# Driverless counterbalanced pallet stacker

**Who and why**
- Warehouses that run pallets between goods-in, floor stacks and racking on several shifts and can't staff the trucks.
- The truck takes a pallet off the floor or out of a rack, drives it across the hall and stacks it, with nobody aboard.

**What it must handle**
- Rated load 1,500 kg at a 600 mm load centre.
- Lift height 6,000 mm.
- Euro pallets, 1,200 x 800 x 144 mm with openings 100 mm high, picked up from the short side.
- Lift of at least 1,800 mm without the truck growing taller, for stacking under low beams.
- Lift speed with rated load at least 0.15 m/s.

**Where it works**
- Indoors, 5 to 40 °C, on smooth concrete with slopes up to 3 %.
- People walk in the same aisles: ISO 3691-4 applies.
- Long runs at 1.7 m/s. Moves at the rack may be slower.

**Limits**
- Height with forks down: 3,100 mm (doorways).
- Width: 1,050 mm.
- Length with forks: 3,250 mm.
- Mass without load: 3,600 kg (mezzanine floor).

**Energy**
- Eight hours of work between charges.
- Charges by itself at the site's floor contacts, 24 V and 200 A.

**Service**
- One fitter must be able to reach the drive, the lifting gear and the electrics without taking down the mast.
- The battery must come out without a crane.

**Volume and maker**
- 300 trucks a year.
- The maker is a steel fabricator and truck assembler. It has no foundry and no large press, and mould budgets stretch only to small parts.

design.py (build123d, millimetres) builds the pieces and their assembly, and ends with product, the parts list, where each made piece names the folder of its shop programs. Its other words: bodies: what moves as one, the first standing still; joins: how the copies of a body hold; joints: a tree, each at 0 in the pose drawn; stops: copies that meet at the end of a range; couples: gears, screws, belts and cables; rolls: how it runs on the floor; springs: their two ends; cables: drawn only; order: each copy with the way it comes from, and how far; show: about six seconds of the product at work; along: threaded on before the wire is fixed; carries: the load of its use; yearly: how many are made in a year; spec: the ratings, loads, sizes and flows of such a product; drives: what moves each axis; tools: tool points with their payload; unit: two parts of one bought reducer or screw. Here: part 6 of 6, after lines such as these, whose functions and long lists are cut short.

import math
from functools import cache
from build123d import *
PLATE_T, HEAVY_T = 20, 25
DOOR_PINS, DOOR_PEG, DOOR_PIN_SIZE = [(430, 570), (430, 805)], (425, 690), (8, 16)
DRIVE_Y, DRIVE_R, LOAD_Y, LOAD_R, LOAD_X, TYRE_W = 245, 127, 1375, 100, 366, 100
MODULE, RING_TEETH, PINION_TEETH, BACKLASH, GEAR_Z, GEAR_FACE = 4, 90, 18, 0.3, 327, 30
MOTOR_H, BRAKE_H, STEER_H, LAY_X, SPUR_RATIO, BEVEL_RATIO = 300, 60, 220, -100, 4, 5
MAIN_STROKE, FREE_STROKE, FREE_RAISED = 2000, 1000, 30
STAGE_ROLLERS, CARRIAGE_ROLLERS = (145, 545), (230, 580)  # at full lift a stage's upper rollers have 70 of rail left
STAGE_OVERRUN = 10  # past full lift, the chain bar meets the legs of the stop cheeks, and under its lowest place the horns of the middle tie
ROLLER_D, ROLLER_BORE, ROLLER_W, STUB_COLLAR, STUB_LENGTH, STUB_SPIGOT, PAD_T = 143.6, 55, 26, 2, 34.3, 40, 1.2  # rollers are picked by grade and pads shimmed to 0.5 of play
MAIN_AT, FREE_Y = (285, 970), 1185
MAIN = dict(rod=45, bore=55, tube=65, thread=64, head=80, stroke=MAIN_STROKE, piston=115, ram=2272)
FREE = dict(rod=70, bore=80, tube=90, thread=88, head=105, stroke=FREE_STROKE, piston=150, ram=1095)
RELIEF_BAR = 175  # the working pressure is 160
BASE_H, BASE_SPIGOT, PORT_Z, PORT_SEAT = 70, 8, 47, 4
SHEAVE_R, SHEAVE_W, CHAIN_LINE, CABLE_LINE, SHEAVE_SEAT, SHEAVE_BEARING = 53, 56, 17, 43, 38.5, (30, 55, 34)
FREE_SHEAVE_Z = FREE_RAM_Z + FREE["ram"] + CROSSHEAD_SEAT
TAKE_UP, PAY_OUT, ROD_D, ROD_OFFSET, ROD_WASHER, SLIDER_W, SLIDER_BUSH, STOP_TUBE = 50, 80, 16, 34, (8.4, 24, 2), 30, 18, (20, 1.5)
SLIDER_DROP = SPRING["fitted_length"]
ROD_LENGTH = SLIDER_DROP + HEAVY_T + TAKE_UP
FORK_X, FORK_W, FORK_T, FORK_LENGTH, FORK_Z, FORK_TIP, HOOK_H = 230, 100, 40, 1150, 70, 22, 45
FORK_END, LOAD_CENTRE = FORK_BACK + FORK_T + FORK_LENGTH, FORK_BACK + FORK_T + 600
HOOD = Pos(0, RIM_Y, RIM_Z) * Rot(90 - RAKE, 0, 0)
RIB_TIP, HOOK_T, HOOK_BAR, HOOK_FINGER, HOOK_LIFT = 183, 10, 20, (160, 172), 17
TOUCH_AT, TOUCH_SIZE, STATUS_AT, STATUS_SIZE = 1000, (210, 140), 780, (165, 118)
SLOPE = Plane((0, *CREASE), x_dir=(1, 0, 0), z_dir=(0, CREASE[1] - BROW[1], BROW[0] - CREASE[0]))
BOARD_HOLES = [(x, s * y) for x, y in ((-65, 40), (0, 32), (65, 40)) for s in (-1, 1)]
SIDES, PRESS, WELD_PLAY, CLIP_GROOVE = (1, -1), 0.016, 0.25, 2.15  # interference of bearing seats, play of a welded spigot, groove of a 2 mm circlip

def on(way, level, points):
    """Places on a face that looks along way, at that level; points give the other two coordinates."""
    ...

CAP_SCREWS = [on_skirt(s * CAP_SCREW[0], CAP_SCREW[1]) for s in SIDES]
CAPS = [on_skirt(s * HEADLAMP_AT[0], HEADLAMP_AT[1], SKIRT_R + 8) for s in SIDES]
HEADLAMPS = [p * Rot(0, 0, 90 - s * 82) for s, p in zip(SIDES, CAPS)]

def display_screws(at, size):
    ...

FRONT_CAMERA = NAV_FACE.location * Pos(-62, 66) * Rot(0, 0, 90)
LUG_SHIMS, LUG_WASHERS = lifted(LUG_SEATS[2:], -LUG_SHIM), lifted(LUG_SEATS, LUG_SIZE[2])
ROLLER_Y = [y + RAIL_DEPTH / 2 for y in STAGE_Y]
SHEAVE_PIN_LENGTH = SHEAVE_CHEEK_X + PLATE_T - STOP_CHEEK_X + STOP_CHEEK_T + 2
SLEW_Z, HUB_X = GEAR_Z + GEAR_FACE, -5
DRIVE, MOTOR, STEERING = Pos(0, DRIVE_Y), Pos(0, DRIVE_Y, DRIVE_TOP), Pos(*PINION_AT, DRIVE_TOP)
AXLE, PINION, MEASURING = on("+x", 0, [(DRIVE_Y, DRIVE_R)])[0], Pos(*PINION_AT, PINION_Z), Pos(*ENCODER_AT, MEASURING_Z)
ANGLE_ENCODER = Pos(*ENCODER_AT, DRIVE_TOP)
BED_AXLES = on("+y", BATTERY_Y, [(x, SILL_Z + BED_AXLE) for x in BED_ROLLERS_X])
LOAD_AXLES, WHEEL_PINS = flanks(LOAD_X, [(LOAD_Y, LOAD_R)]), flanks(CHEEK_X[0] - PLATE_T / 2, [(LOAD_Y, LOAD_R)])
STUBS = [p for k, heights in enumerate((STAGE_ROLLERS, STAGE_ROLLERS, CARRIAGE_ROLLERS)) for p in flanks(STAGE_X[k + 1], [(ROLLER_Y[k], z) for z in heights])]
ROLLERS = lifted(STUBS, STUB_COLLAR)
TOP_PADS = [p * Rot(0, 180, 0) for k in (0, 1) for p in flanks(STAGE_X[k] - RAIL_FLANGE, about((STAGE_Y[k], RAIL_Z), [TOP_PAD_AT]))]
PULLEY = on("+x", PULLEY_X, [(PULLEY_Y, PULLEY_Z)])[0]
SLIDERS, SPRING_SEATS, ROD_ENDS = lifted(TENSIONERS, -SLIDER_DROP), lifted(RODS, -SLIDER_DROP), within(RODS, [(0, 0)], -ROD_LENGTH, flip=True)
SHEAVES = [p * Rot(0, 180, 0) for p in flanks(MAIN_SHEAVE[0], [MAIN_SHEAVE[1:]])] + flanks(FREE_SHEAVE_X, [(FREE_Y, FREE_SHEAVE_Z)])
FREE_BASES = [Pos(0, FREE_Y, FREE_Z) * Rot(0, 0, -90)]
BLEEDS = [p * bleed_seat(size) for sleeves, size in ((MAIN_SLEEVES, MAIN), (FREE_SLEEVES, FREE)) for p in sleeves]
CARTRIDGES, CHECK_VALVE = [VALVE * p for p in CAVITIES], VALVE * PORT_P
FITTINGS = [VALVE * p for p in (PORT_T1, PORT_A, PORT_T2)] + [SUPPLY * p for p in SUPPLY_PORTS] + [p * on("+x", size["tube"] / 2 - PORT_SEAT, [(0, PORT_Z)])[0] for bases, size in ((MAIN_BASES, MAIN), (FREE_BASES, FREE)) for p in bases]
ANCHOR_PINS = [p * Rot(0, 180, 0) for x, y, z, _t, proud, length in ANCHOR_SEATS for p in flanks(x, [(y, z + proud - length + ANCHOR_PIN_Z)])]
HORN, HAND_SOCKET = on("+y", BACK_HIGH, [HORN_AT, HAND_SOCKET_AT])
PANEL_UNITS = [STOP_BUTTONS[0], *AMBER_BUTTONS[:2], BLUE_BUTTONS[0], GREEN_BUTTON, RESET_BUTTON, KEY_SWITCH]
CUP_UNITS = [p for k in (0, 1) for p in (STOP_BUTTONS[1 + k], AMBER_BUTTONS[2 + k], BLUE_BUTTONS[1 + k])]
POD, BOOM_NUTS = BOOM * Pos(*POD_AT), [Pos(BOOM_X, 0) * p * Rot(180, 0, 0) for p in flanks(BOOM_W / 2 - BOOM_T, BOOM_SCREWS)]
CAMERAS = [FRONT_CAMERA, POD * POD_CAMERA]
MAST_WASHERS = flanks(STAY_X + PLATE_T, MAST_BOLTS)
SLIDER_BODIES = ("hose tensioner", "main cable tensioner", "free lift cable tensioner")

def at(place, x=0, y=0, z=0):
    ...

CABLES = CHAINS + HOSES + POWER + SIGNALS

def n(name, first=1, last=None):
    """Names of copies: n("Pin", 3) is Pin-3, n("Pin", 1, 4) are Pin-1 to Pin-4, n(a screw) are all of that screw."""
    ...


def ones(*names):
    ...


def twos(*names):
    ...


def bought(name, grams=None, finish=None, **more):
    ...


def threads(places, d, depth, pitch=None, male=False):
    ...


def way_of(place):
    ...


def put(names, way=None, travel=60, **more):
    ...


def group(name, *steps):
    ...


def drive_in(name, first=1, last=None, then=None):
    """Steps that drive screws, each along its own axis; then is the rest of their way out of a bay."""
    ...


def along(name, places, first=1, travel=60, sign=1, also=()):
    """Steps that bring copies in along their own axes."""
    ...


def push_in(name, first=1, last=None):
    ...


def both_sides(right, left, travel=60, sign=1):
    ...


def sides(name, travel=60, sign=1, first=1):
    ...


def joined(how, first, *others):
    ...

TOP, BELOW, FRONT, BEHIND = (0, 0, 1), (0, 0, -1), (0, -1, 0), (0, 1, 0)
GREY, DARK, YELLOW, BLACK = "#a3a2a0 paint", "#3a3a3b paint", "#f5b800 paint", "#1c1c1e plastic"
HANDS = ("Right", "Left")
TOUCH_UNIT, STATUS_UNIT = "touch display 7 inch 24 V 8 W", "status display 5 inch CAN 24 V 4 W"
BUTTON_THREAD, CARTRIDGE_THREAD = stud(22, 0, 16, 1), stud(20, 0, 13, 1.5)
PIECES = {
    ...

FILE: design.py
    "Status display": bought(STATUS_UNIT, 380, BLACK, threads=threads(on("-z", 0, display_screws(0, STATUS_SIZE)), 4, 9)),
    "Status screen": bought(STATUS_UNIT, 50, "#1f7f7c plastic"),
    "Stop button": bought("emergency stop button 22 mm, two channels, 24 V", 60, "#d01820 plastic", threads=BUTTON_THREAD),
    "Amber button": bought("lit push button 22 mm 24 V, amber", 30, "#ffb020 plastic", threads=BUTTON_THREAD),
    "Blue button": bought("lit push button 22 mm 24 V, blue", 30, "#58b8f0 plastic", threads=BUTTON_THREAD),
    "Green button": bought("lit push button 22 mm 24 V, green", 30, "#20d060 plastic", threads=BUTTON_THREAD),
    "Reset button": bought("push button 22 mm 24 V, black", 30, BLACK, threads=BUTTON_THREAD),
    "Key switch": bought("key switch 22 mm 24 V", 70, BLACK, threads=BUTTON_THREAD),
    "Hand control socket": bought("capped 12-pole panel socket 22 mm for the hand control", 40, BLACK, threads=BUTTON_THREAD),
    "Hood plug": bought("keyed 48-pole connector, plug and bulkhead socket", 260, "grey plastic"),
    "Horn": bought("horn 24 V 20 W", 250, BLACK),
}


def roller_set(first):
    return [c for name in ("Roller stub", "Guide roller inner", "Roller circlip", "Pad shim", "Side pad") for c in n(name, first, first + 3)]


def cylinder(name, k):
    return [f"{name} {part}-{k}" for part in ("base", "barrel", "sleeve", "gland", "O-ring", "rod guide", "rod seal", "wiper")]


def slider_set(k, *clamp):
    return [SLIDER_NAMES[k - 1], f"Slider bush-{k}", f"Stop tube-{k}", *clamp]


SLIDER_NAMES, TENSIONER_PLATES = ["Hose slider-1", *twos("Cable slider")], ones("Anchor plate", "Anchor plate", "Free lift saddle")
TENSIONER_HOSTS = ("chassis", "chassis", "inner stage")
ANCHOR_NAMES = [f"Chain {kind}-{k}" for first in (1, 3) for kind in ("adjuster", "anchor") for k in (first, first + 1)]


def anchor_set(first, last):
    return ANCHOR_NAMES[first - 1:last] + n("Anchor pin", first, last) + n("Anchor nut", first, last) + n("Anchor nut", first + 8, last + 8)


BODIES = {
    "chassis": ["Bulkhead-1"],
    "steering head": ones("Gearbox", "Ring gear", "Slewing inner") + n("Ring gear screw"),
    "drive wheel": ones("Wheel hub", "Drive wheel") + n("Wheel bolt"),
    "lay shaft": ones("Lay shaft"),
    "traction rotor": ones("Traction rotor", "Gearbox input"),
    "steering pinion": ones("Steering shaft", "Steering pinion", "Pinion set screw", "Pinion washer", "Pinion end screw"),
    "measuring pinion": ones("Encoder shaft", "Measuring pinion", "Pinion pin"),
    "right load wheel": ["Load wheel-1", *n("Wheel bearing outer", 1, 2)],
    "left load wheel": ["Load wheel-2", *n("Wheel bearing outer", 3, 4)],
    "middle stage": [*ones("Right stage rail", "Left stage rail", "Middle tie", "Middle head", "Pulley cheek", "Pulley hub", "Pulley screw"), *n("Top pad", 3, 4), *roller_set(1),
                     *twos("Sheave cheek", "Stop cheek", "Sheave pin", "Sheave pin screw", "Short spacer", "Long spacer", "Sheave bearing inner", "Main ram", "Main piston", "Main piston guide", "Ram washer", "Ram screw")],
    "hose pulley": ones("Hose pulley"),
    **dict(zip(SLIDER_BODIES, (slider_set(1, *ones("Hose union", "Union nut")), slider_set(2, "Cable bush-3"), slider_set(3, "Cable bush-4")))),
    "inner stage": ["Right stage rail-2", "Left stage rail-2", "Fitting-10", "Base screw-3", "Height sensor-2", "Hose union-2", "Union nut-2", "Cable bush-2", "Lead grommet-4",
                    *(f"{name}-3" for name in ("Guide rod", "Rod screw", "Rod washer", "Rod end screw", "Tensioner spring", "Bleed seal", "Bleed screw")),
                    *ones("Inner foot tie", "Cylinder seat", "Free lift saddle", "Free lift clamp", "Chain bar", "Tie grommet"), *twos("Inner tie", "Seat gusset", "Carriage stop"),
                    *n("Chain bar screw"), *n("Stop screw"), *n("Clamp screw", 5, 6), *n("Sensor screw", 3, 4), *cylinder("Free lift", 1), *anchor_set(3, 6), *roller_set(5)],
    "free lift ram": [*ones("Free lift ram", "Free lift piston", "Free lift piston guide", "Crosshead", "Crosshead screw", "Chain keeper"),
                      *twos("Keeper spacer", "Chain keeper screw", "Sheave circlip"), *n("Sheave bearing inner", 3, 4)],
    "carriage": ones("Carriage bar", "Carriage plate", "Upper fork bar", "Lower fork bar", "Pallet camera", "Carriage bush") + twos("Roller plate", "End bar", "Fork", "Lock pin", "Tip sensor", "Tip screw") + n("Lead grommet", 1, 3) + n("End bar screw") + n("Camera screw", 5, 6) + anchor_set(7, 8) + roller_set(9),
    **{f"sheave {k}": [f"Sheave-{k}", f"Sheave bearing outer-{k}", f"Bore circlip-{k}"] for k in range(1, 5)},
    **{f"roller {k}": [f"Guide roller-{k}"] for k in range(1, 13)},
}

FRAMES = ones("Right side frame", "Left side frame")
STUB_HOSTS = [host for host in ("Right stage rail-1", "Left stage rail-1", "Right stage rail-2", "Left stage rail-2", "Roller plate-1", "Roller plate-2") for _ in (1, 2)]
CYLINDERS = [("Main", 1), ("Main", 2), ("Free lift", 1)]
JOINS = [  # MAG welds: plug welds behind the stubs, fillets elsewhere
    *joined("weld", "Bulkhead-1", *ones("Drive plate", "Battery floor", "Battery lid"), *twos("Tower lug", "Battery guide"), *FRAMES),
    *joined("weld", "Rear wall-1", *ones("Battery floor", "Battery lid"), *twos("Mast stay"), *n("Battery guide", 3, 4), *FRAMES),
    *joined("weld", "Mast bed-1", *twos("Mast stay"), *FRAMES),
    *joined("weld", "Skirt-1", "Scanner guard-1", *n("Skirt lug", 1, 4)),
    *joined("weld", "Rear shelf-1", *n("Wheel cheek", 1, 2)),
    *(j for k, frame in enumerate(FRAMES, 1) for j in (
        *joined("weld", frame, *ones("Drive plate", "Battery floor"), f"Wheel wall-{k}", f"Wheel roof-{k}", f"Toe guard-{k}", f"Scanner shelf-{k}", f"Tower lug-{k}"),
        *joined("weld", f"Wheel wall-{k}", f"Mast stay-{k}", f"Wheel cheek-{k}", f"Wheel cheek-{k + 2}"),
        *joined("weld", f"Wheel roof-{k}", f"Mast stay-{k}", f"Wheel cheek-{k}", f"Wheel cheek-{k + 2}"))),
    *(j for k, hand in enumerate(HANDS, 1) for j in (
        *joined("weld", f"{hand} outer rail-1", *ones("Mast foot", "Mast band", "Anchor plate"), f"Mast gusset-{k}", f"Mast pad-{k}", f"Main saddle-{k}"),
        *joined("weld", f"{hand} stage rail-1", *ones("Middle tie", "Middle head"), f"Sheave cheek-{k}"),
        *joined("weld", "Middle head-1", f"Sheave cheek-{k}", f"Stop cheek-{k}"),
        *joined("weld", f"{hand} stage rail-2", "Inner foot tie-1", *twos("Inner tie")),
        *joined("weld", f"Seat gusset-{k}", *ones("Inner foot tie", "Cylinder seat")),
        *joined("weld", f"Roller plate-{k}", *ones("Carriage bar", "Carriage plate")),
        *joined("weld", f"Tower post-{k}", *ones("Tower base", "Tower back", "Head plate"), *twos("Panel rib")),
        *joined("weld", f"Nav side-{k}", *ones("Nav foot", "Nav front", "Nav shelf")),
        *joined("press", f"{hand} door-1", *n("Door pin", 3 * k - 2, 3 * k)),  # self-clinching
        [f"{hand} outer rail-1", f"Top pad-{k}", "glue"], [f"{hand} stage rail-1", f"Top pad-{k + 2}", "glue"],
        *joined("glue", f"{hand} lamp corner-1", "Hood-1", f"Headlamp-{k}"))),
    *joined("weld", "Mast head-1", *twos("Mast gusset")),
    *joined("weld", "Carriage plate-1", *ones("Upper fork bar", "Lower fork bar", "Carriage bar")),
    *joined("weld", "Boom cover-1", *ones("Boom floor", "Boom end")),
    ["Mast band-1", "Anchor plate-1", "weld"], ["Inner foot tie-1", "Cylinder seat-1", "weld"], ["Inner tie-1", "Free lift saddle-1", "weld"], ["Tower base-1", "Tower back-1", "weld"], ["Middle head-1", "Pulley cheek-1", "weld"],
    *(j for k, host in enumerate(STUB_HOSTS, 1) for j in ([host, f"Roller stub-{k}", "weld"], [f"Side pad-{k}", f"Roller stub-{k}", "glue"], [f"Guide roller inner-{k}", f"Roller stub-{k}", "press"])),
    *([f"Sheave bearing outer-{k}", f"Sheave-{k}", "press"] for k in range(1, 5)),
    *joined("press", "Crosshead-1", *n("Sheave bearing inner", 3, 4)),
    *([slider, f"Slider bush-{k}", "press"] for k, slider in enumerate(SLIDER_NAMES, 1)),
    *([f"Wheel bearing outer-{k}", f"Load wheel-{(k + 1) // 2}", "press"] for k in range(1, 5)),
    *(j for name, k in CYLINDERS for j in joined("weld", f"{name} barrel-{k}", f"{name} base-{k}", f"{name} sleeve-{k}")),
    *joined("press", "Mast bed-1", *twos("Mast dowel")),
    *([anchor, f"Anchor pin-{k}", "press"] for k, anchor in enumerate(ANCHOR_NAMES, 1)),
    *joined("press", "Pinion pin-1", *ones("Encoder shaft", "Measuring pinion")),
    *joined("press", "Head cover-1", *n("Cover stud", 1, 4)),  # self-clinching, as are the boom's nuts
    *joined("press", "Boom cover-1", *n("Boom nut", 1, 4)),
    *([f"Cable bush-{k}", host, "snap"] for k, host in enumerate(ones("Anchor plate", "Chain bar") + SLIDER_NAMES[1:], 1)), ["Carriage bush-1", "Carriage bar-1", "snap"],
    *([plug, f"Tank bush-{k}", "snap"] for k, plug in enumerate(ones("Return filter", "Filler breather", "Level switch"), 1)),
    *joined("snap", "Mounting rail-1", *ones("Network switch", "Safety controller", "Converter"), *n("End clamp", 1, 6)),
    ["Foam strip-1", "Tank strap-1", "glue"],
    ["Oil tank-1", "Tower base-1", "rests"],  # and is strapped to the tower's back
    *joined("rests", "Battery-1", *n("Battery roller", 1, len(BED_AXLES))),
]


def hinge(name, on_body, place, **more):
    return {"name": name, "type": "hinge", "on": on_body, "moves": more.pop("moves", name), "at": list(place.position), "axis": way_of(place), **more}


def slide(name, on_body, moves, at, low, high, **more):
    return {"name": name, "type": "slide", "on": on_body, "moves": moves, "at": at, "axis": [0, 0, 1], "range": [low, high], **more}


STAGES = ("middle stage", "inner stage", "carriage")
JOINTS = [
    hinge("steering", "chassis", Pos(0, DRIVE_Y, SLEW_Z), moves="steering head", range=[-90, 90]),
    hinge("traction", "steering head", AXLE, moves="drive wheel"),
    hinge("lay shaft", "steering head", Pos(LAY_X, DRIVE_Y, 240)),
    hinge("traction rotor", "steering head", Pos(0, DRIVE_Y, 320)),
    hinge("steering pinion", "chassis", STEERING),
    hinge("measuring pinion", "chassis", ANGLE_ENCODER),
    hinge("right load wheel", "chassis", LOAD_AXLES[0]),
    hinge("left load wheel", "chassis", LOAD_AXLES[1]),
    slide("main lift", "chassis", "middle stage", [0, ROLLER_Y[0], STAGE_ROLLERS[1]], 0, MAIN_STROKE),
    slide("inner lift", "middle stage", "inner stage", [0, ROLLER_Y[1], STAGE_ROLLERS[1]], -STAGE_OVERRUN, MAIN_STROKE + STAGE_OVERRUN),
    slide("free lift", "inner stage", "free lift ram", [0, FREE_Y, FREE_SHEAVE_Z], -FREE_RAISED, FREE_STROKE - FREE_RAISED),
    slide("carriage lift", "inner stage", "carriage", [0, ROLLER_Y[2], CARRIAGE_ROLLERS[1]], -2 * FREE_RAISED, 2 * (FREE_STROKE - FREE_RAISED)),
    hinge("hose pulley", "middle stage", PULLEY),
    *(slide(name, host, name, list(at(p, z=-HEAVY_T / 2)), -TAKE_UP, PAY_OUT, holds_by="load") for name, host, p in zip(SLIDER_BODIES, TENSIONER_HOSTS, SPRING_SEATS)),  # the pull of hose or cable
    *(hinge(f"sheave {k}", "middle stage" if k < 3 else "free lift ram", p * Pos(0, 0, CHAIN_LINE)) for k, p in enumerate(SHEAVES, 1)),
    *(hinge(f"roller {k}", STAGES[(k - 1) // 4], p * Pos(0, 0, ROLLER_W / 2)) for k, p in enumerate(ROLLERS, 1)),
]


def roller_steps(first):
    places = STUBS[first - 1:first + 3]
    return [*along("Guide roller inner", places, first, 40, also=["Guide roller"]), *along("Roller circlip", places, first, 10), *along("Pad shim", places, first, 15), *along("Side pad", places, first, 15)]


def sheave_group(k):
    place = [SHEAVES[k - 1]]
    spacers = along("Short spacer", place, k, 15, -1) + along("Long spacer", place, k, 25) if k < 3 else []
    return group(f"sheave {k}", put(n("Sheave", k)), along("Sheave bearing outer", place, k, 45, -1, ["Sheave bearing inner"]), along("Bore circlip", place, k, 10, -1), spacers)


def cylinder_steps(name, k, number, size):
    """Welds the barrel, seals the gland, and closes the cylinder over its ram."""
    one = lambda part: [f"{name} {part}-{k}"]
    return [
        group(f"ram {number}", put(one("ram")), put(one("piston"), BELOW), put(one("piston guide"), BELOW, 25)),
        group(f"gland {number}", put(one("gland")), put(one("O-ring"), BELOW, 30), put(one("rod guide"), BELOW, 40), put(one("rod seal"), TOP, 40), put(one("wiper"), TOP, 15)),
        group(f"cylinder {number}", put(one("barrel")), put(one("base"), BELOW), put(one("sleeve"), TOP), put([f"@ram {number}"], TOP, size["stroke"] + 300), put([f"@gland {number}"], TOP, 400),
              along("Bleed seal", [BLEEDS[number - 1]], number, 10), drive_in("Bleed screw", number, number))]


def anchor_steps(first):
    numbers = (first, first + 1)
    return [*(group(f"anchor {k}", put([ANCHOR_NAMES[k - 1]]), put(n("Anchor nut", k), BELOW, 90)) for k in numbers), *(put([f"@anchor {k}"], TOP, 90) for k in numbers),
            put(n("Anchor nut", first + 8, first + 9), BELOW, 70), *along("Anchor pin", ANCHOR_PINS[first - 1:first + 1], first, 25)]

def union_steps(k):
    return [put(n("Hose union", k), TOP), put(n("Union nut", k), BELOW, 30)]


def tensioner_steps(k, clamp):
    """Hangs the rod under its plate, and threads spring, stop tube and slider on from below."""
    return [
        group(f"slider {k}", put([SLIDER_NAMES[k - 1]]), put(n("Slider bush", k), TOP, 30), clamp), put(n("Guide rod", k), BELOW), *drive_in("Rod screw", k, k),
        *(put([piece], BELOW, ROD_LENGTH + 5) for piece in (f"Tensioner spring-{k}", f"Stop tube-{k}", f"@slider {k}")), put(n("Rod washer", k), BELOW, 10), *drive_in("Rod end screw", k, k)]


def button_steps(names, places, first_nut):
    return [s for k, (name, p) in enumerate(zip(names, places)) for s in (put([name], way_of(p), 50), put(n("Button nut", first_nut + k), [-v for v in way_of(p)], 45))]


OUT, UP_RIM, SLOPE_IN = way_of(HOOD), Plane(HOOD).y_dir, [-v for v in SLOPE.z_dir]
VALVES = ones("Relief valve", "Lowering valve", "Holding valve", "Emergency valve")
ORDER = [
    # chassis weldment
    put(ones("Bulkhead")), put(ones("Drive plate"), FRONT), put(ones("Battery floor"), BEHIND), put(ones("Rear wall"), TOP), put(n("Battery guide", 1, 4), (1, 0, 0), 850), put(twos("Mast stay"), BEHIND), put(ones("Mast bed"), BELOW),
    put(twos("Wheel wall"), BEHIND), put(n("Wheel cheek", 1, 4), BEHIND), put(twos("Wheel roof"), TOP), *both_sides(FRAMES[:1], FRAMES[1:], 120),
    *sides("Toe guard"), put(twos("Scanner shelf") + ones("Rear shelf"), BELOW, 100), put(twos("Tower lug"), TOP), put(ones("Battery lid"), TOP),
    # ballast, wheels and drive
    *push_in("Floor grommet"), put(ones("Edge trim"), FRONT, 30), put(twos("Mast dowel"), TOP, 30), put(ones("Right low ballast", "Left low ballast"), BELOW, 340), put(twos("High ballast"), path=[[0, 0, 135], [0, -600, 0]]),
    *(step for first, s in zip((1, 5), SIDES) for step in drive_in("Ballast bolt", first, first, [0, 0, -200]) + drive_in("Ballast bolt", first + 1, first + 3, [s * 150, 0, 0])), *drive_in("Ballast screw"),
    *(group(f"foot {k}", put(n("Anti-tip foot", k)), put(n("Foot nut", k), TOP)) for k in (1, 2)), put(["@foot 1"], BELOW), put(["@foot 2"], BELOW),
    *(s for k in (1, 2) for s in (
        group(f"load wheel {k}", put(n("Load wheel", k)), along("Wheel bearing outer", [LOAD_AXLES[k - 1]], 2 * k - 1, 25, -1, ["Wheel bearing inner"]),
              along("Distance tube", [LOAD_AXLES[k - 1]], k, 90), along("Wheel bearing outer", [LOAD_AXLES[k - 1]], 2 * k, 25, 1, ["Wheel bearing inner"]),
              *(along("Wheel spacer", [LOAD_AXLES[k - 1]], 2 * k - 1 + i, 10, 2 * i - 1) for i in (0, 1))),
        put([f"@load wheel {k}"], BELOW, 200))),
    *sides("Wheel pin", 160, -1), *drive_in("Keeper screw"),
    group("wheel drive", put(ones("Gearbox", "Gearbox input", "Lay shaft", "Wheel hub")), put(ones("Drive wheel"), (1, 0, 0), 170), drive_in("Wheel bolt"), put(ones("Ring gear"), TOP), put(ones("Slewing inner", "Slewing outer"), TOP), drive_in("Ring gear screw")),
    put(["@wheel drive"], BELOW, 400), *drive_in("Slewing screw"),
    group("traction motor", put(ones("Traction motor", "Traction stator", "Traction rotor") + twos("Motor bearing")), put(ones("Brake"), TOP, 90), drive_in("Brake screw"), put(ones("Encoder"), TOP), drive_in("Encoder screw")),
    group("steering motor", put(ones("Steering motor", "Steering sensor", "Steering shaft")), put(ones("Steering pinion"), BELOW), put(ones("Pinion washer"), BELOW, 10), drive_in("Pinion end screw"), drive_in("Pinion set screw")),
    group("angle encoder", put(ones("Angle encoder", "Encoder shaft")), put(ones("Measuring pinion"), BELOW), put(ones("Pinion pin"), (1, 0, 0), 40)),
    put(["@steering motor"], TOP, 900), put(["@angle encoder"], TOP, 900), *drive_in("Steering screw"),
    group("skirt", put(ones("Skirt")), put(ones("Scanner guard"), BELOW, 100), put(n("Skirt lug", 1, 4), BEHIND)), put(["@skirt"], FRONT, 250),
    *sides("Skirt shim", 60, -1), *along("Skirt washer", LUG_WASHERS, 1, 10), *drive_in("Skirt screw"),
    # power unit and inverters
    group("pump", put(ones("Pump motor")), put(ones("Gear pump"), BELOW), drive_in("Pump screw")), put(["@pump"], TOP, 750), *drive_in("Pump motor screw"),
    *(group(f"cartridge {k}", put([valve]), put(n("Mouth O-ring", k), BEHIND, 50), put(n("Nose O-ring", k), BEHIND, 10)) for k, valve in enumerate(VALVES, 1)),
    group("valves", put(ones("Valve block")), *(put([f"@cartridge {k}"], FRONT) for k in range(1, 5)), put(ones("Check valve"), way_of(CHECK_VALVE), 15), along("Fitting", FITTINGS[:3], 1, 15), put(ones("Load sensor"), TOP, 15)),
    put(["@valves"], TOP, 500), *drive_in("Valve screw"),
    put(["@traction motor"], TOP, 900), *drive_in("Motor screw"),
    put(ones("Pump inverter", "Traction inverter", "Steering inverter"), FRONT, 500), *drive_in("Inverter screw"),
    put(ones("Battery plug"), path=[[0, 20, 0], [0, 0, -40], [250, 0, 0]]), put(n("Plug screw", 1, 2), path=[[0, 70, 0], [0, 0, -40], [250, 0, 0]]),
    put(ones("Charge contactor"), path=[[0, -20, 0], [0, 0, -40], [350, 0, 0]]), put(n("Plug screw", 3, 4), path=[[0, -100, 0], [0, 0, -40], [350, 0, 0]]),
    put(n("Safety scanner", 1, 4) + ones("Charging collector"), BELOW, 220), *drive_in("Scanner screw"), *drive_in("Side scanner screw"), *drive_in("Charger screw"),
    put(twos("Scanner shoe"), BELOW, 100), *drive_in("Shoe screw"),
    group("roller bed", put(n("Roller bar", 1)), put(n("Battery roller", 1, len(BED_AXLES)), FRONT), put(n("Roller bar", 2), FRONT), drive_in("Roller screw")),
    put(["@roller bed"], (-1, 0, 0), 850), *drive_in("Roller bar screw"),
    # mast, built aside
    *(s for number, (name, k) in enumerate(CYLINDERS, 1) for s in cylinder_steps(name, k, number, MAIN if number < 3 else FREE)), *(sheave_group(k) for k in range(1, 5)),
    group("middle stage", put(ones("Middle tie")), put(ones("Right stage rail", "Left stage rail"), BEHIND), put(ones("Middle head"), FRONT), put(twos("Sheave cheek", "Stop cheek") + ones("Pulley cheek"), FRONT), along("Roller stub", STUBS[:4], 1, 20),
          roller_steps(1), along("Top pad", TOP_PADS[2:], 3, 15), *(put([f"@sheave {k}"], FRONT, 190) for k in (1, 2)), sides("Sheave pin", SHEAVE_PIN_LENGTH + 5), drive_in("Sheave pin screw"),
          put(ones("Hose pulley", "Pulley hub"), BELOW, 200), drive_in("Pulley screw")),
    group("inner stage", put(ones("Inner foot tie")), put(["Right stage rail-2", "Left stage rail-2"], BEHIND), put(twos("Inner tie"), FRONT), put(ones("Cylinder seat"), BELOW), put(twos("Seat gusset"), TOP), put(ones("Free lift saddle"), BEHIND),
          along("Roller stub", STUBS[4:8], 5, 20), roller_steps(5), push_in("Lead grommet", 4), push_in("Tie grommet"), anchor_steps(5), tensioner_steps(3, push_in("Cable bush", 4)),
          put(["@cylinder 3"], BEHIND, 250), drive_in("Base screw", 3, 3), along("Fitting", FITTINGS[9:], 10, 95), put(ones("Free lift clamp"), BEHIND), drive_in("Clamp screw", 5, 6), put(n("Height sensor", 2), TOP), drive_in("Sensor screw", 3, 4)),
    group("carriage", put(ones("Carriage plate")), put(ones("Upper fork bar", "Lower fork bar"), BEHIND), put(twos("Roller plate"), FRONT), put(ones("Carriage bar"), FRONT, 320), along("Roller stub", STUBS[8:], 9, 20),
          roller_steps(9), push_in("Lead grommet", 1, 3), push_in("Carriage bush"), anchor_steps(7), put(ones("Pallet camera"), TOP), drive_in("Camera screw", 5, 6)),
    group("crosshead", put(ones("Crosshead")), both_sides(["@sheave 3"], ["@sheave 4"], 55), along("Sheave circlip", SHEAVES[2:], 1, 40)),
    group("supply block", put(ones("Supply block")), along("Fitting", FITTINGS[3:7], 4, 15)),
    group("chain bar", put(ones("Chain bar")), union_steps(2), push_in("Cable bush", 2, 2), anchor_steps(3)),
    group("mast", put(ones("Mast foot")), put(ones("Right outer rail", "Left outer rail"), BEHIND), put(ones("Mast band"), FRONT), put(ones("Anchor plate"), TOP), put(twos("Main saddle"), FRONT), sides("Mast pad"), sides("Mast gusset"), put(ones("Mast head"), TOP, 400),
          along("Top pad", TOP_PADS[:2], 1, 15), put(twos("Mast buffer"), BEHIND, 20), union_steps(3), push_in("Cable bush", 1, 1), push_in("Hose grommet"), push_in("Deck grommet"), anchor_steps(1),
          tensioner_steps(1, union_steps(1)), tensioner_steps(2, push_in("Cable bush", 3, 3)), put(["@supply block"], TOP), drive_in("Supply screw"), put(n("Height sensor", 1), TOP), drive_in("Sensor screw", 1, 2),
          *(put([f"@cylinder {k}"], path=[[0, 0, 2], [0, -2, 0], [0, 0, 2500]]) for k in (1, 2)), drive_in("Base screw", 1, 2), along("Fitting", FITTINGS[7:9], 8, 15), put(twos("Main clamp"), FRONT), drive_in("Clamp screw", 1, 4),
          put(["@middle stage"], TOP, 2550), put(twos("Ram washer"), TOP, 10), drive_in("Ram screw"), put(["@inner stage"], TOP, 2550), put(["@chain bar"], FRONT, 250), drive_in("Chain bar screw"),
          put(["@carriage"], TOP, 2500), put(twos("Carriage stop"), BEHIND, 250), drive_in("Stop screw"), put(["@crosshead"], TOP, 1200), drive_in("Crosshead screw"),
          put(twos("Keeper spacer"), TOP), put(ones("Chain keeper"), TOP), drive_in("Chain keeper screw")),
    put(["@mast"], TOP, 1350), *drive_in("Mast foot bolt"), put(n("Mast shim", 1, 4), BEHIND, 100), *along("Mast washer", MAST_WASHERS, 1, 10), *drive_in("Mast bolt"),
    *(group(f"fork {k}", put(n("Fork", k)), put(n("Tip sensor", k), BEHIND, 70), drive_in("Tip screw", k, k)) for k in (1, 2)), *both_sides(["@fork 1"], ["@fork 2"], 260), put(twos("Lock pin"), TOP), *sides("End bar"), *drive_in("End bar screw"),
    # tower and electrics
    group("tower", put(ones("Tower base")), put(ones("Tower back"), TOP), sides("Tower post"), put(twos("Panel rib"), OUT, 100), put(ones("Head plate"), TOP)),
    put(["@tower"], TOP, 200), put(n("Tower screw"), path=[[0, 0, 120], [0, -300, 0]]),
    group("strainer", put(ones("Suction strainer")), put(ones("Outlet gasket"), BELOW, 50)),
    group("tank", put(ones("Oil tank")), put(["@strainer"], TOP, 340), put(ones("Outlet nut"), BELOW, 40), push_in("Tank bush"), put(ones("Return filter", "Filler breather", "Level switch"), TOP, 265)), put(["@tank"], path=[[0, 0, 98], [0, -520, 0]]),
    group("strap", put(ones("Tank strap")), put(ones("Foam strip"), BEHIND, 200)), put(["@strap"], FRONT, 500), *drive_in("Strap screw"),
    put(ones("Contactor", "Main fuse", "Computer", "Fan"), FRONT, 400), *drive_in("Switchgear screw"), *drive_in("Computer screw"), *drive_in("Fan screw"),
    put(ones("Mounting rail"), FRONT, 400), *drive_in("Rail screw"), put(ones("Network switch", "Safety controller", "Converter"), FRONT, 400), put(n("End clamp", 1, 6), FRONT, 400),
    put(n("Board spacer", 1, len(BOARD_HOLES)), FRONT), put(ones("Output board"), FRONT, 400), *drive_in("Board screw"),
    put(twos("Side lamp") + ones("Horn"), BEHIND), *drive_in("Side lamp screw"), *drive_in("Horn screw"), *button_steps(ones("Hand control socket"), [HAND_SOCKET], 14),
    put(ones("Loom tray"), path=[[0, 0, 10], [0, -300, 0]]), *drive_in("Tray screw"), put(ones("Hood plug"), FRONT), *drive_in("Hood plug screw"),
    *(group(f"button cup {k}", put(n("Button cup", k)), button_steps([f"Stop button-{k + 1}", f"Amber button-{k + 2}", f"Blue button-{k + 1}"], CUP_UNITS[3 * k - 3:], 5 + 3 * k)) for k in (1, 2)),
    *(put([f"@button cup {k}"], path=[[s * -60, 0, 0], [0, 0, 60], [0, -400, 0]]) for k, s in enumerate(SIDES, 1)), *drive_in("Cup screw"),
    group("floor spot", put(ones("Spot housing")), put(ones("Floor spot"), SLOPE.z_dir, 70), drive_in("Spot screw")),
    group("head cover", put(ones("Head cover")), put(n("Cover stud", 1, 4), SLOPE.z_dir, 15), put(["@floor spot"], SLOPE_IN, 15), put(ones("Blanking plate"), SLOPE_IN, 15), put(n("Stud nut", 1, 4), SLOPE_IN, 12)),
    put(["@head cover"], FRONT, 350), *drive_in("Head screw"), *push_in("Head grommet"), *sides("Tower side"), *drive_in("Skin screw"),
    put(ones("Antenna"), TOP), put(ones("Beacon base", "Beacon dome"), TOP), put(ones("Boom stand"), TOP), *drive_in("Stand screw"),
    group("boom", put(ones("Boom cover")), along("Boom nut", BOOM_NUTS, 1, 10), put(ones("Boom floor"), BELOW), put(ones("Boom end"), BEHIND), put(ones("Boom scanner"), FRONT, 150), drive_in("Boom scanner screw"), put(ones("Boom nose"), FRONT), put(twos("Nose screw"), BELOW, 20),
          group("pod camera", put(ones("Camera bracket")), put(n("Obstacle camera", 2), way_of(CAMERAS[1])), drive_in("Camera screw", 3, 4)),
          push_in("Pod grommet"), put(["@pod camera"], BELOW), drive_in("Bracket screw"), put(ones("Camera pod"), BELOW, 110), drive_in("Pod screw"), push_in("Boom grommet")),
    put(["@boom"], TOP, 160), *drive_in("Boom screw"),
    group("navigation", put(ones("Nav front")), sides("Nav side"), put(ones("Nav foot"), BELOW), put(ones("Nav shelf"), TOP), put(ones("Navigation scanner", "Navigation head"), TOP), drive_in("Nav screw"),
          put(n("Obstacle camera", 1), way_of(FRONT_CAMERA)), drive_in("Camera screw", 1, 2)),
    put(["@navigation"], FRONT, 500), *drive_in("Nav foot screw"),
    # battery and covers
    put(ones("Battery"), (-1, 0, 0), 900), *sides("Battery stop"), *drive_in("Battery stop screw", 1, 2, [80, 0, 0]), *drive_in("Battery stop screw", 3, 4, [-80, 0, 0]),
    *sides("Side hatch"), *drive_in("Hatch screw"), *both_sides(ones("Right arm cover"), ones("Left arm cover")), *drive_in("Arm screw"),
    *(group(f"door {k}", put(ones(f"{hand} door")), put(n("Door pin", 3 * k - 2, 3 * k), TOP, 20)) for k, hand in enumerate(HANDS, 1)),
    *(put([f"@door {k}"], path=[[0, 0, DOOR_PIN_SIZE[1]], [s * 80, 0, 0]]) for k, s in enumerate(SIDES, 1)), *drive_in("Door screw"),
    group("control panel", put(ones("Control panel")), put(ones("Touch display", "Touch screen"), OUT), put(ones("Status display", "Status screen"), OUT), drive_in("Display screw"),
          button_steps([*ones("Stop button"), *twos("Amber button"), *ones("Blue button", "Green button", "Reset button", "Key switch")], PANEL_UNITS, 1)),
    group("hood", put(ones("Hood")), *(put(ones(f"{hand} lamp corner"), way_of(p), 60) for hand, p in zip(HANDS, CAPS)), along("Headlamp", HEADLAMPS, 1, 15),
          put(["@control panel"], OUT, 130), put(twos("Hood hook"), [-v for v in OUT], 230), drive_in("Panel screw")),
    put(["@hood"], path=[list(UP_RIM * HOOK_LIFT), [300 * v for v in OUT]]), *along("Screw sleeve", CAP_SCREWS, 1, 20), *drive_in("Hood screw"),
]

product = {
    "name": "Driverless counterbalanced stacker",
    "yearly": 300,
    "pieces": PIECES,
    "bodies": BODIES,
    "joins": JOINS,
    "joints": JOINTS,
    "stops": [
        {"joint": "main lift", "at": 0, "between": ["Main piston-1", "Main base-1"]},
        {"joint": "main lift", "at": MAIN_STROKE, "between": ["Main piston-1", "Main gland-1"]},
        {"joint": "inner lift", "at": -STAGE_OVERRUN, "between": ["Chain bar-1", "Middle tie-1"]},
        {"joint": "inner lift", "at": MAIN_STROKE + STAGE_OVERRUN, "between": ["Chain bar-1", "Stop cheek-1"]},
        {"joint": "free lift", "at": -FREE_RAISED, "between": ["Free lift piston-1", "Free lift base-1"]},
        {"joint": "free lift", "at": FREE_STROKE - FREE_RAISED, "between": ["Free lift piston-1", "Free lift gland-1"]},
        *(stop for k, (name, slider, plate) in enumerate(zip(SLIDER_BODIES, SLIDER_NAMES, TENSIONER_PLATES), 1) for stop in (
            {"joint": name, "at": -TAKE_UP, "between": [slider, f"Rod washer-{k}"]}, {"joint": name, "at": PAY_OUT, "between": [f"Stop tube-{k}", plate]})),
    ],
    "springs": [{"copy": f"Tensioner spring-{k}", "from": [host, list(at(p, z=SLIDER_DROP))], "to": [name, list(at(p))]} for k, (name, host, p) in enumerate(zip(SLIDER_BODIES, TENSIONER_HOSTS, SPRING_SEATS), 1)],
    "couples": [
        {"follows": "steering pinion", "drive": "steering", "ratio": -RING_TEETH / PINION_TEETH, "between": ["Steering pinion-1", "Ring gear-1"]},
        {"follows": "measuring pinion", "drive": "steering", "ratio": -RING_TEETH / PINION_TEETH, "between": ["Measuring pinion-1", "Ring gear-1"]},
        {"follows": "lay shaft", "drive": "traction", "ratio": BEVEL_RATIO, "between": ["Lay shaft-1", "Wheel hub-1"], "unit": True},
        {"follows": "traction rotor", "drive": "lay shaft", "ratio": -SPUR_RATIO, "between": ["Gearbox input-1", "Lay shaft-1"], "unit": True},
        {"follows": "inner lift", "drive": "main lift", "ratio": 1, "cable": True},  # this and the next are pairs of leaf chains, set by their anchors' nuts
        {"follows": "carriage lift", "drive": "free lift", "ratio": 2, "cable": True},
    ],
    "rolls": {"along": [0, 1, 0], "wheels": [["traction", "Drive wheel-1"], ["right load wheel", "Load wheel-1"], ["left load wheel", "Load wheel-2"]], "driven_by": "traction"},
    "drives": [
        # 12 Nm x 20 x 0.94. Only this wheel is braked, so the truck travels hood first, at up to 1.7 m/s, and backs under its load at 0.3 m/s at most,
        # from which it stops in 0.1 m. Laden, the controller keeps to 0.35 m/s2; its floors slope by 3 % at most.
        {"joint": "traction", "by": ["Traction stator-1", "Traction rotor-1"], "rated": 225, "peak": 650, "speed": 767, "brake": True, "with": "steering"},
        {"joint": "steering", "by": ["Steering motor-1", "Steering shaft-1"], "rated": 240, "peak": 400, "speed": 72},  # 1.6 Nm at 2400 rpm x 200
        {"joint": "main lift", "by": ["Main gland-1", "Main ram-1"], "rated": 50800, "peak": 55600, "speed": 100, "brake": True},  # two 45 mm rams at the working and relief pressures, 19 L/min; both lifts are held by seated valves, not by a brake
        {"joint": "free lift", "by": ["Free lift gland-1", "Free lift ram-1"], "rated": 61500, "peak": 67300, "speed": 95, "brake": True},  # 70 mm ram, 22 L/min; laden it needs 91 bar and 8 for its hose, and the main lift 137, so it rises first and sinks last
    ],
    "tools": [{"on": "Fork-1", "at": [0, LOAD_CENTRE, FORK_Z + FORK_T], "payload_kg": 1500}],  # high up, the controller derates it by the load and height sensors, to 1,100 kg at 6 m
    "cables": CABLES,
    "order": ORDER,
    "show": [
        {"move": {"free lift": -FREE_RAISED + 10}, "seconds": 0.4},
        {"move": {"traction": -360}, "seconds": 1.2},
        {"move": {"free lift": FREE_STROKE - FREE_RAISED}, "seconds": 1.4},
        {"move": {"main lift": MAIN_STROKE}, "seconds": 1.6},
        {"move": {"main lift": 0}, "seconds": 1.2},
        {"move": {"free lift": 0}, "seconds": 1},
        {"move": {"traction": 0}, "seconds": 1},
        {"move": {"steering": 90}, "seconds": 0.6},
        {"move": {"steering": 0}, "seconds": 0.6},
    ],
    "carries": [{"on": [f"Fork-{k}"], "newtons": 7358, "at": [s * FORK_X, LOAD_CENTRE, FORK_Z + FORK_T]} for k, s in enumerate(SIDES, 1)],
    "spec": {
        "grams": 3000000, "size": [930, 2715, 2790], "volts": 24, "watts": 9600, "run_hours": 8,
        "loads": [{"in": f"{name} barrel-{k}", "bar": RELIEF_BAR} for name, k in CYLINDERS],
        "flows": [{"of": "oil", "bar": RELIEF_BAR, "in": at(FITTINGS[9], z=20), "out": at(FREE_BASES[0], z=BASE_H + BASE_SPIGOT + 10), "bore": 9}],
    },
}
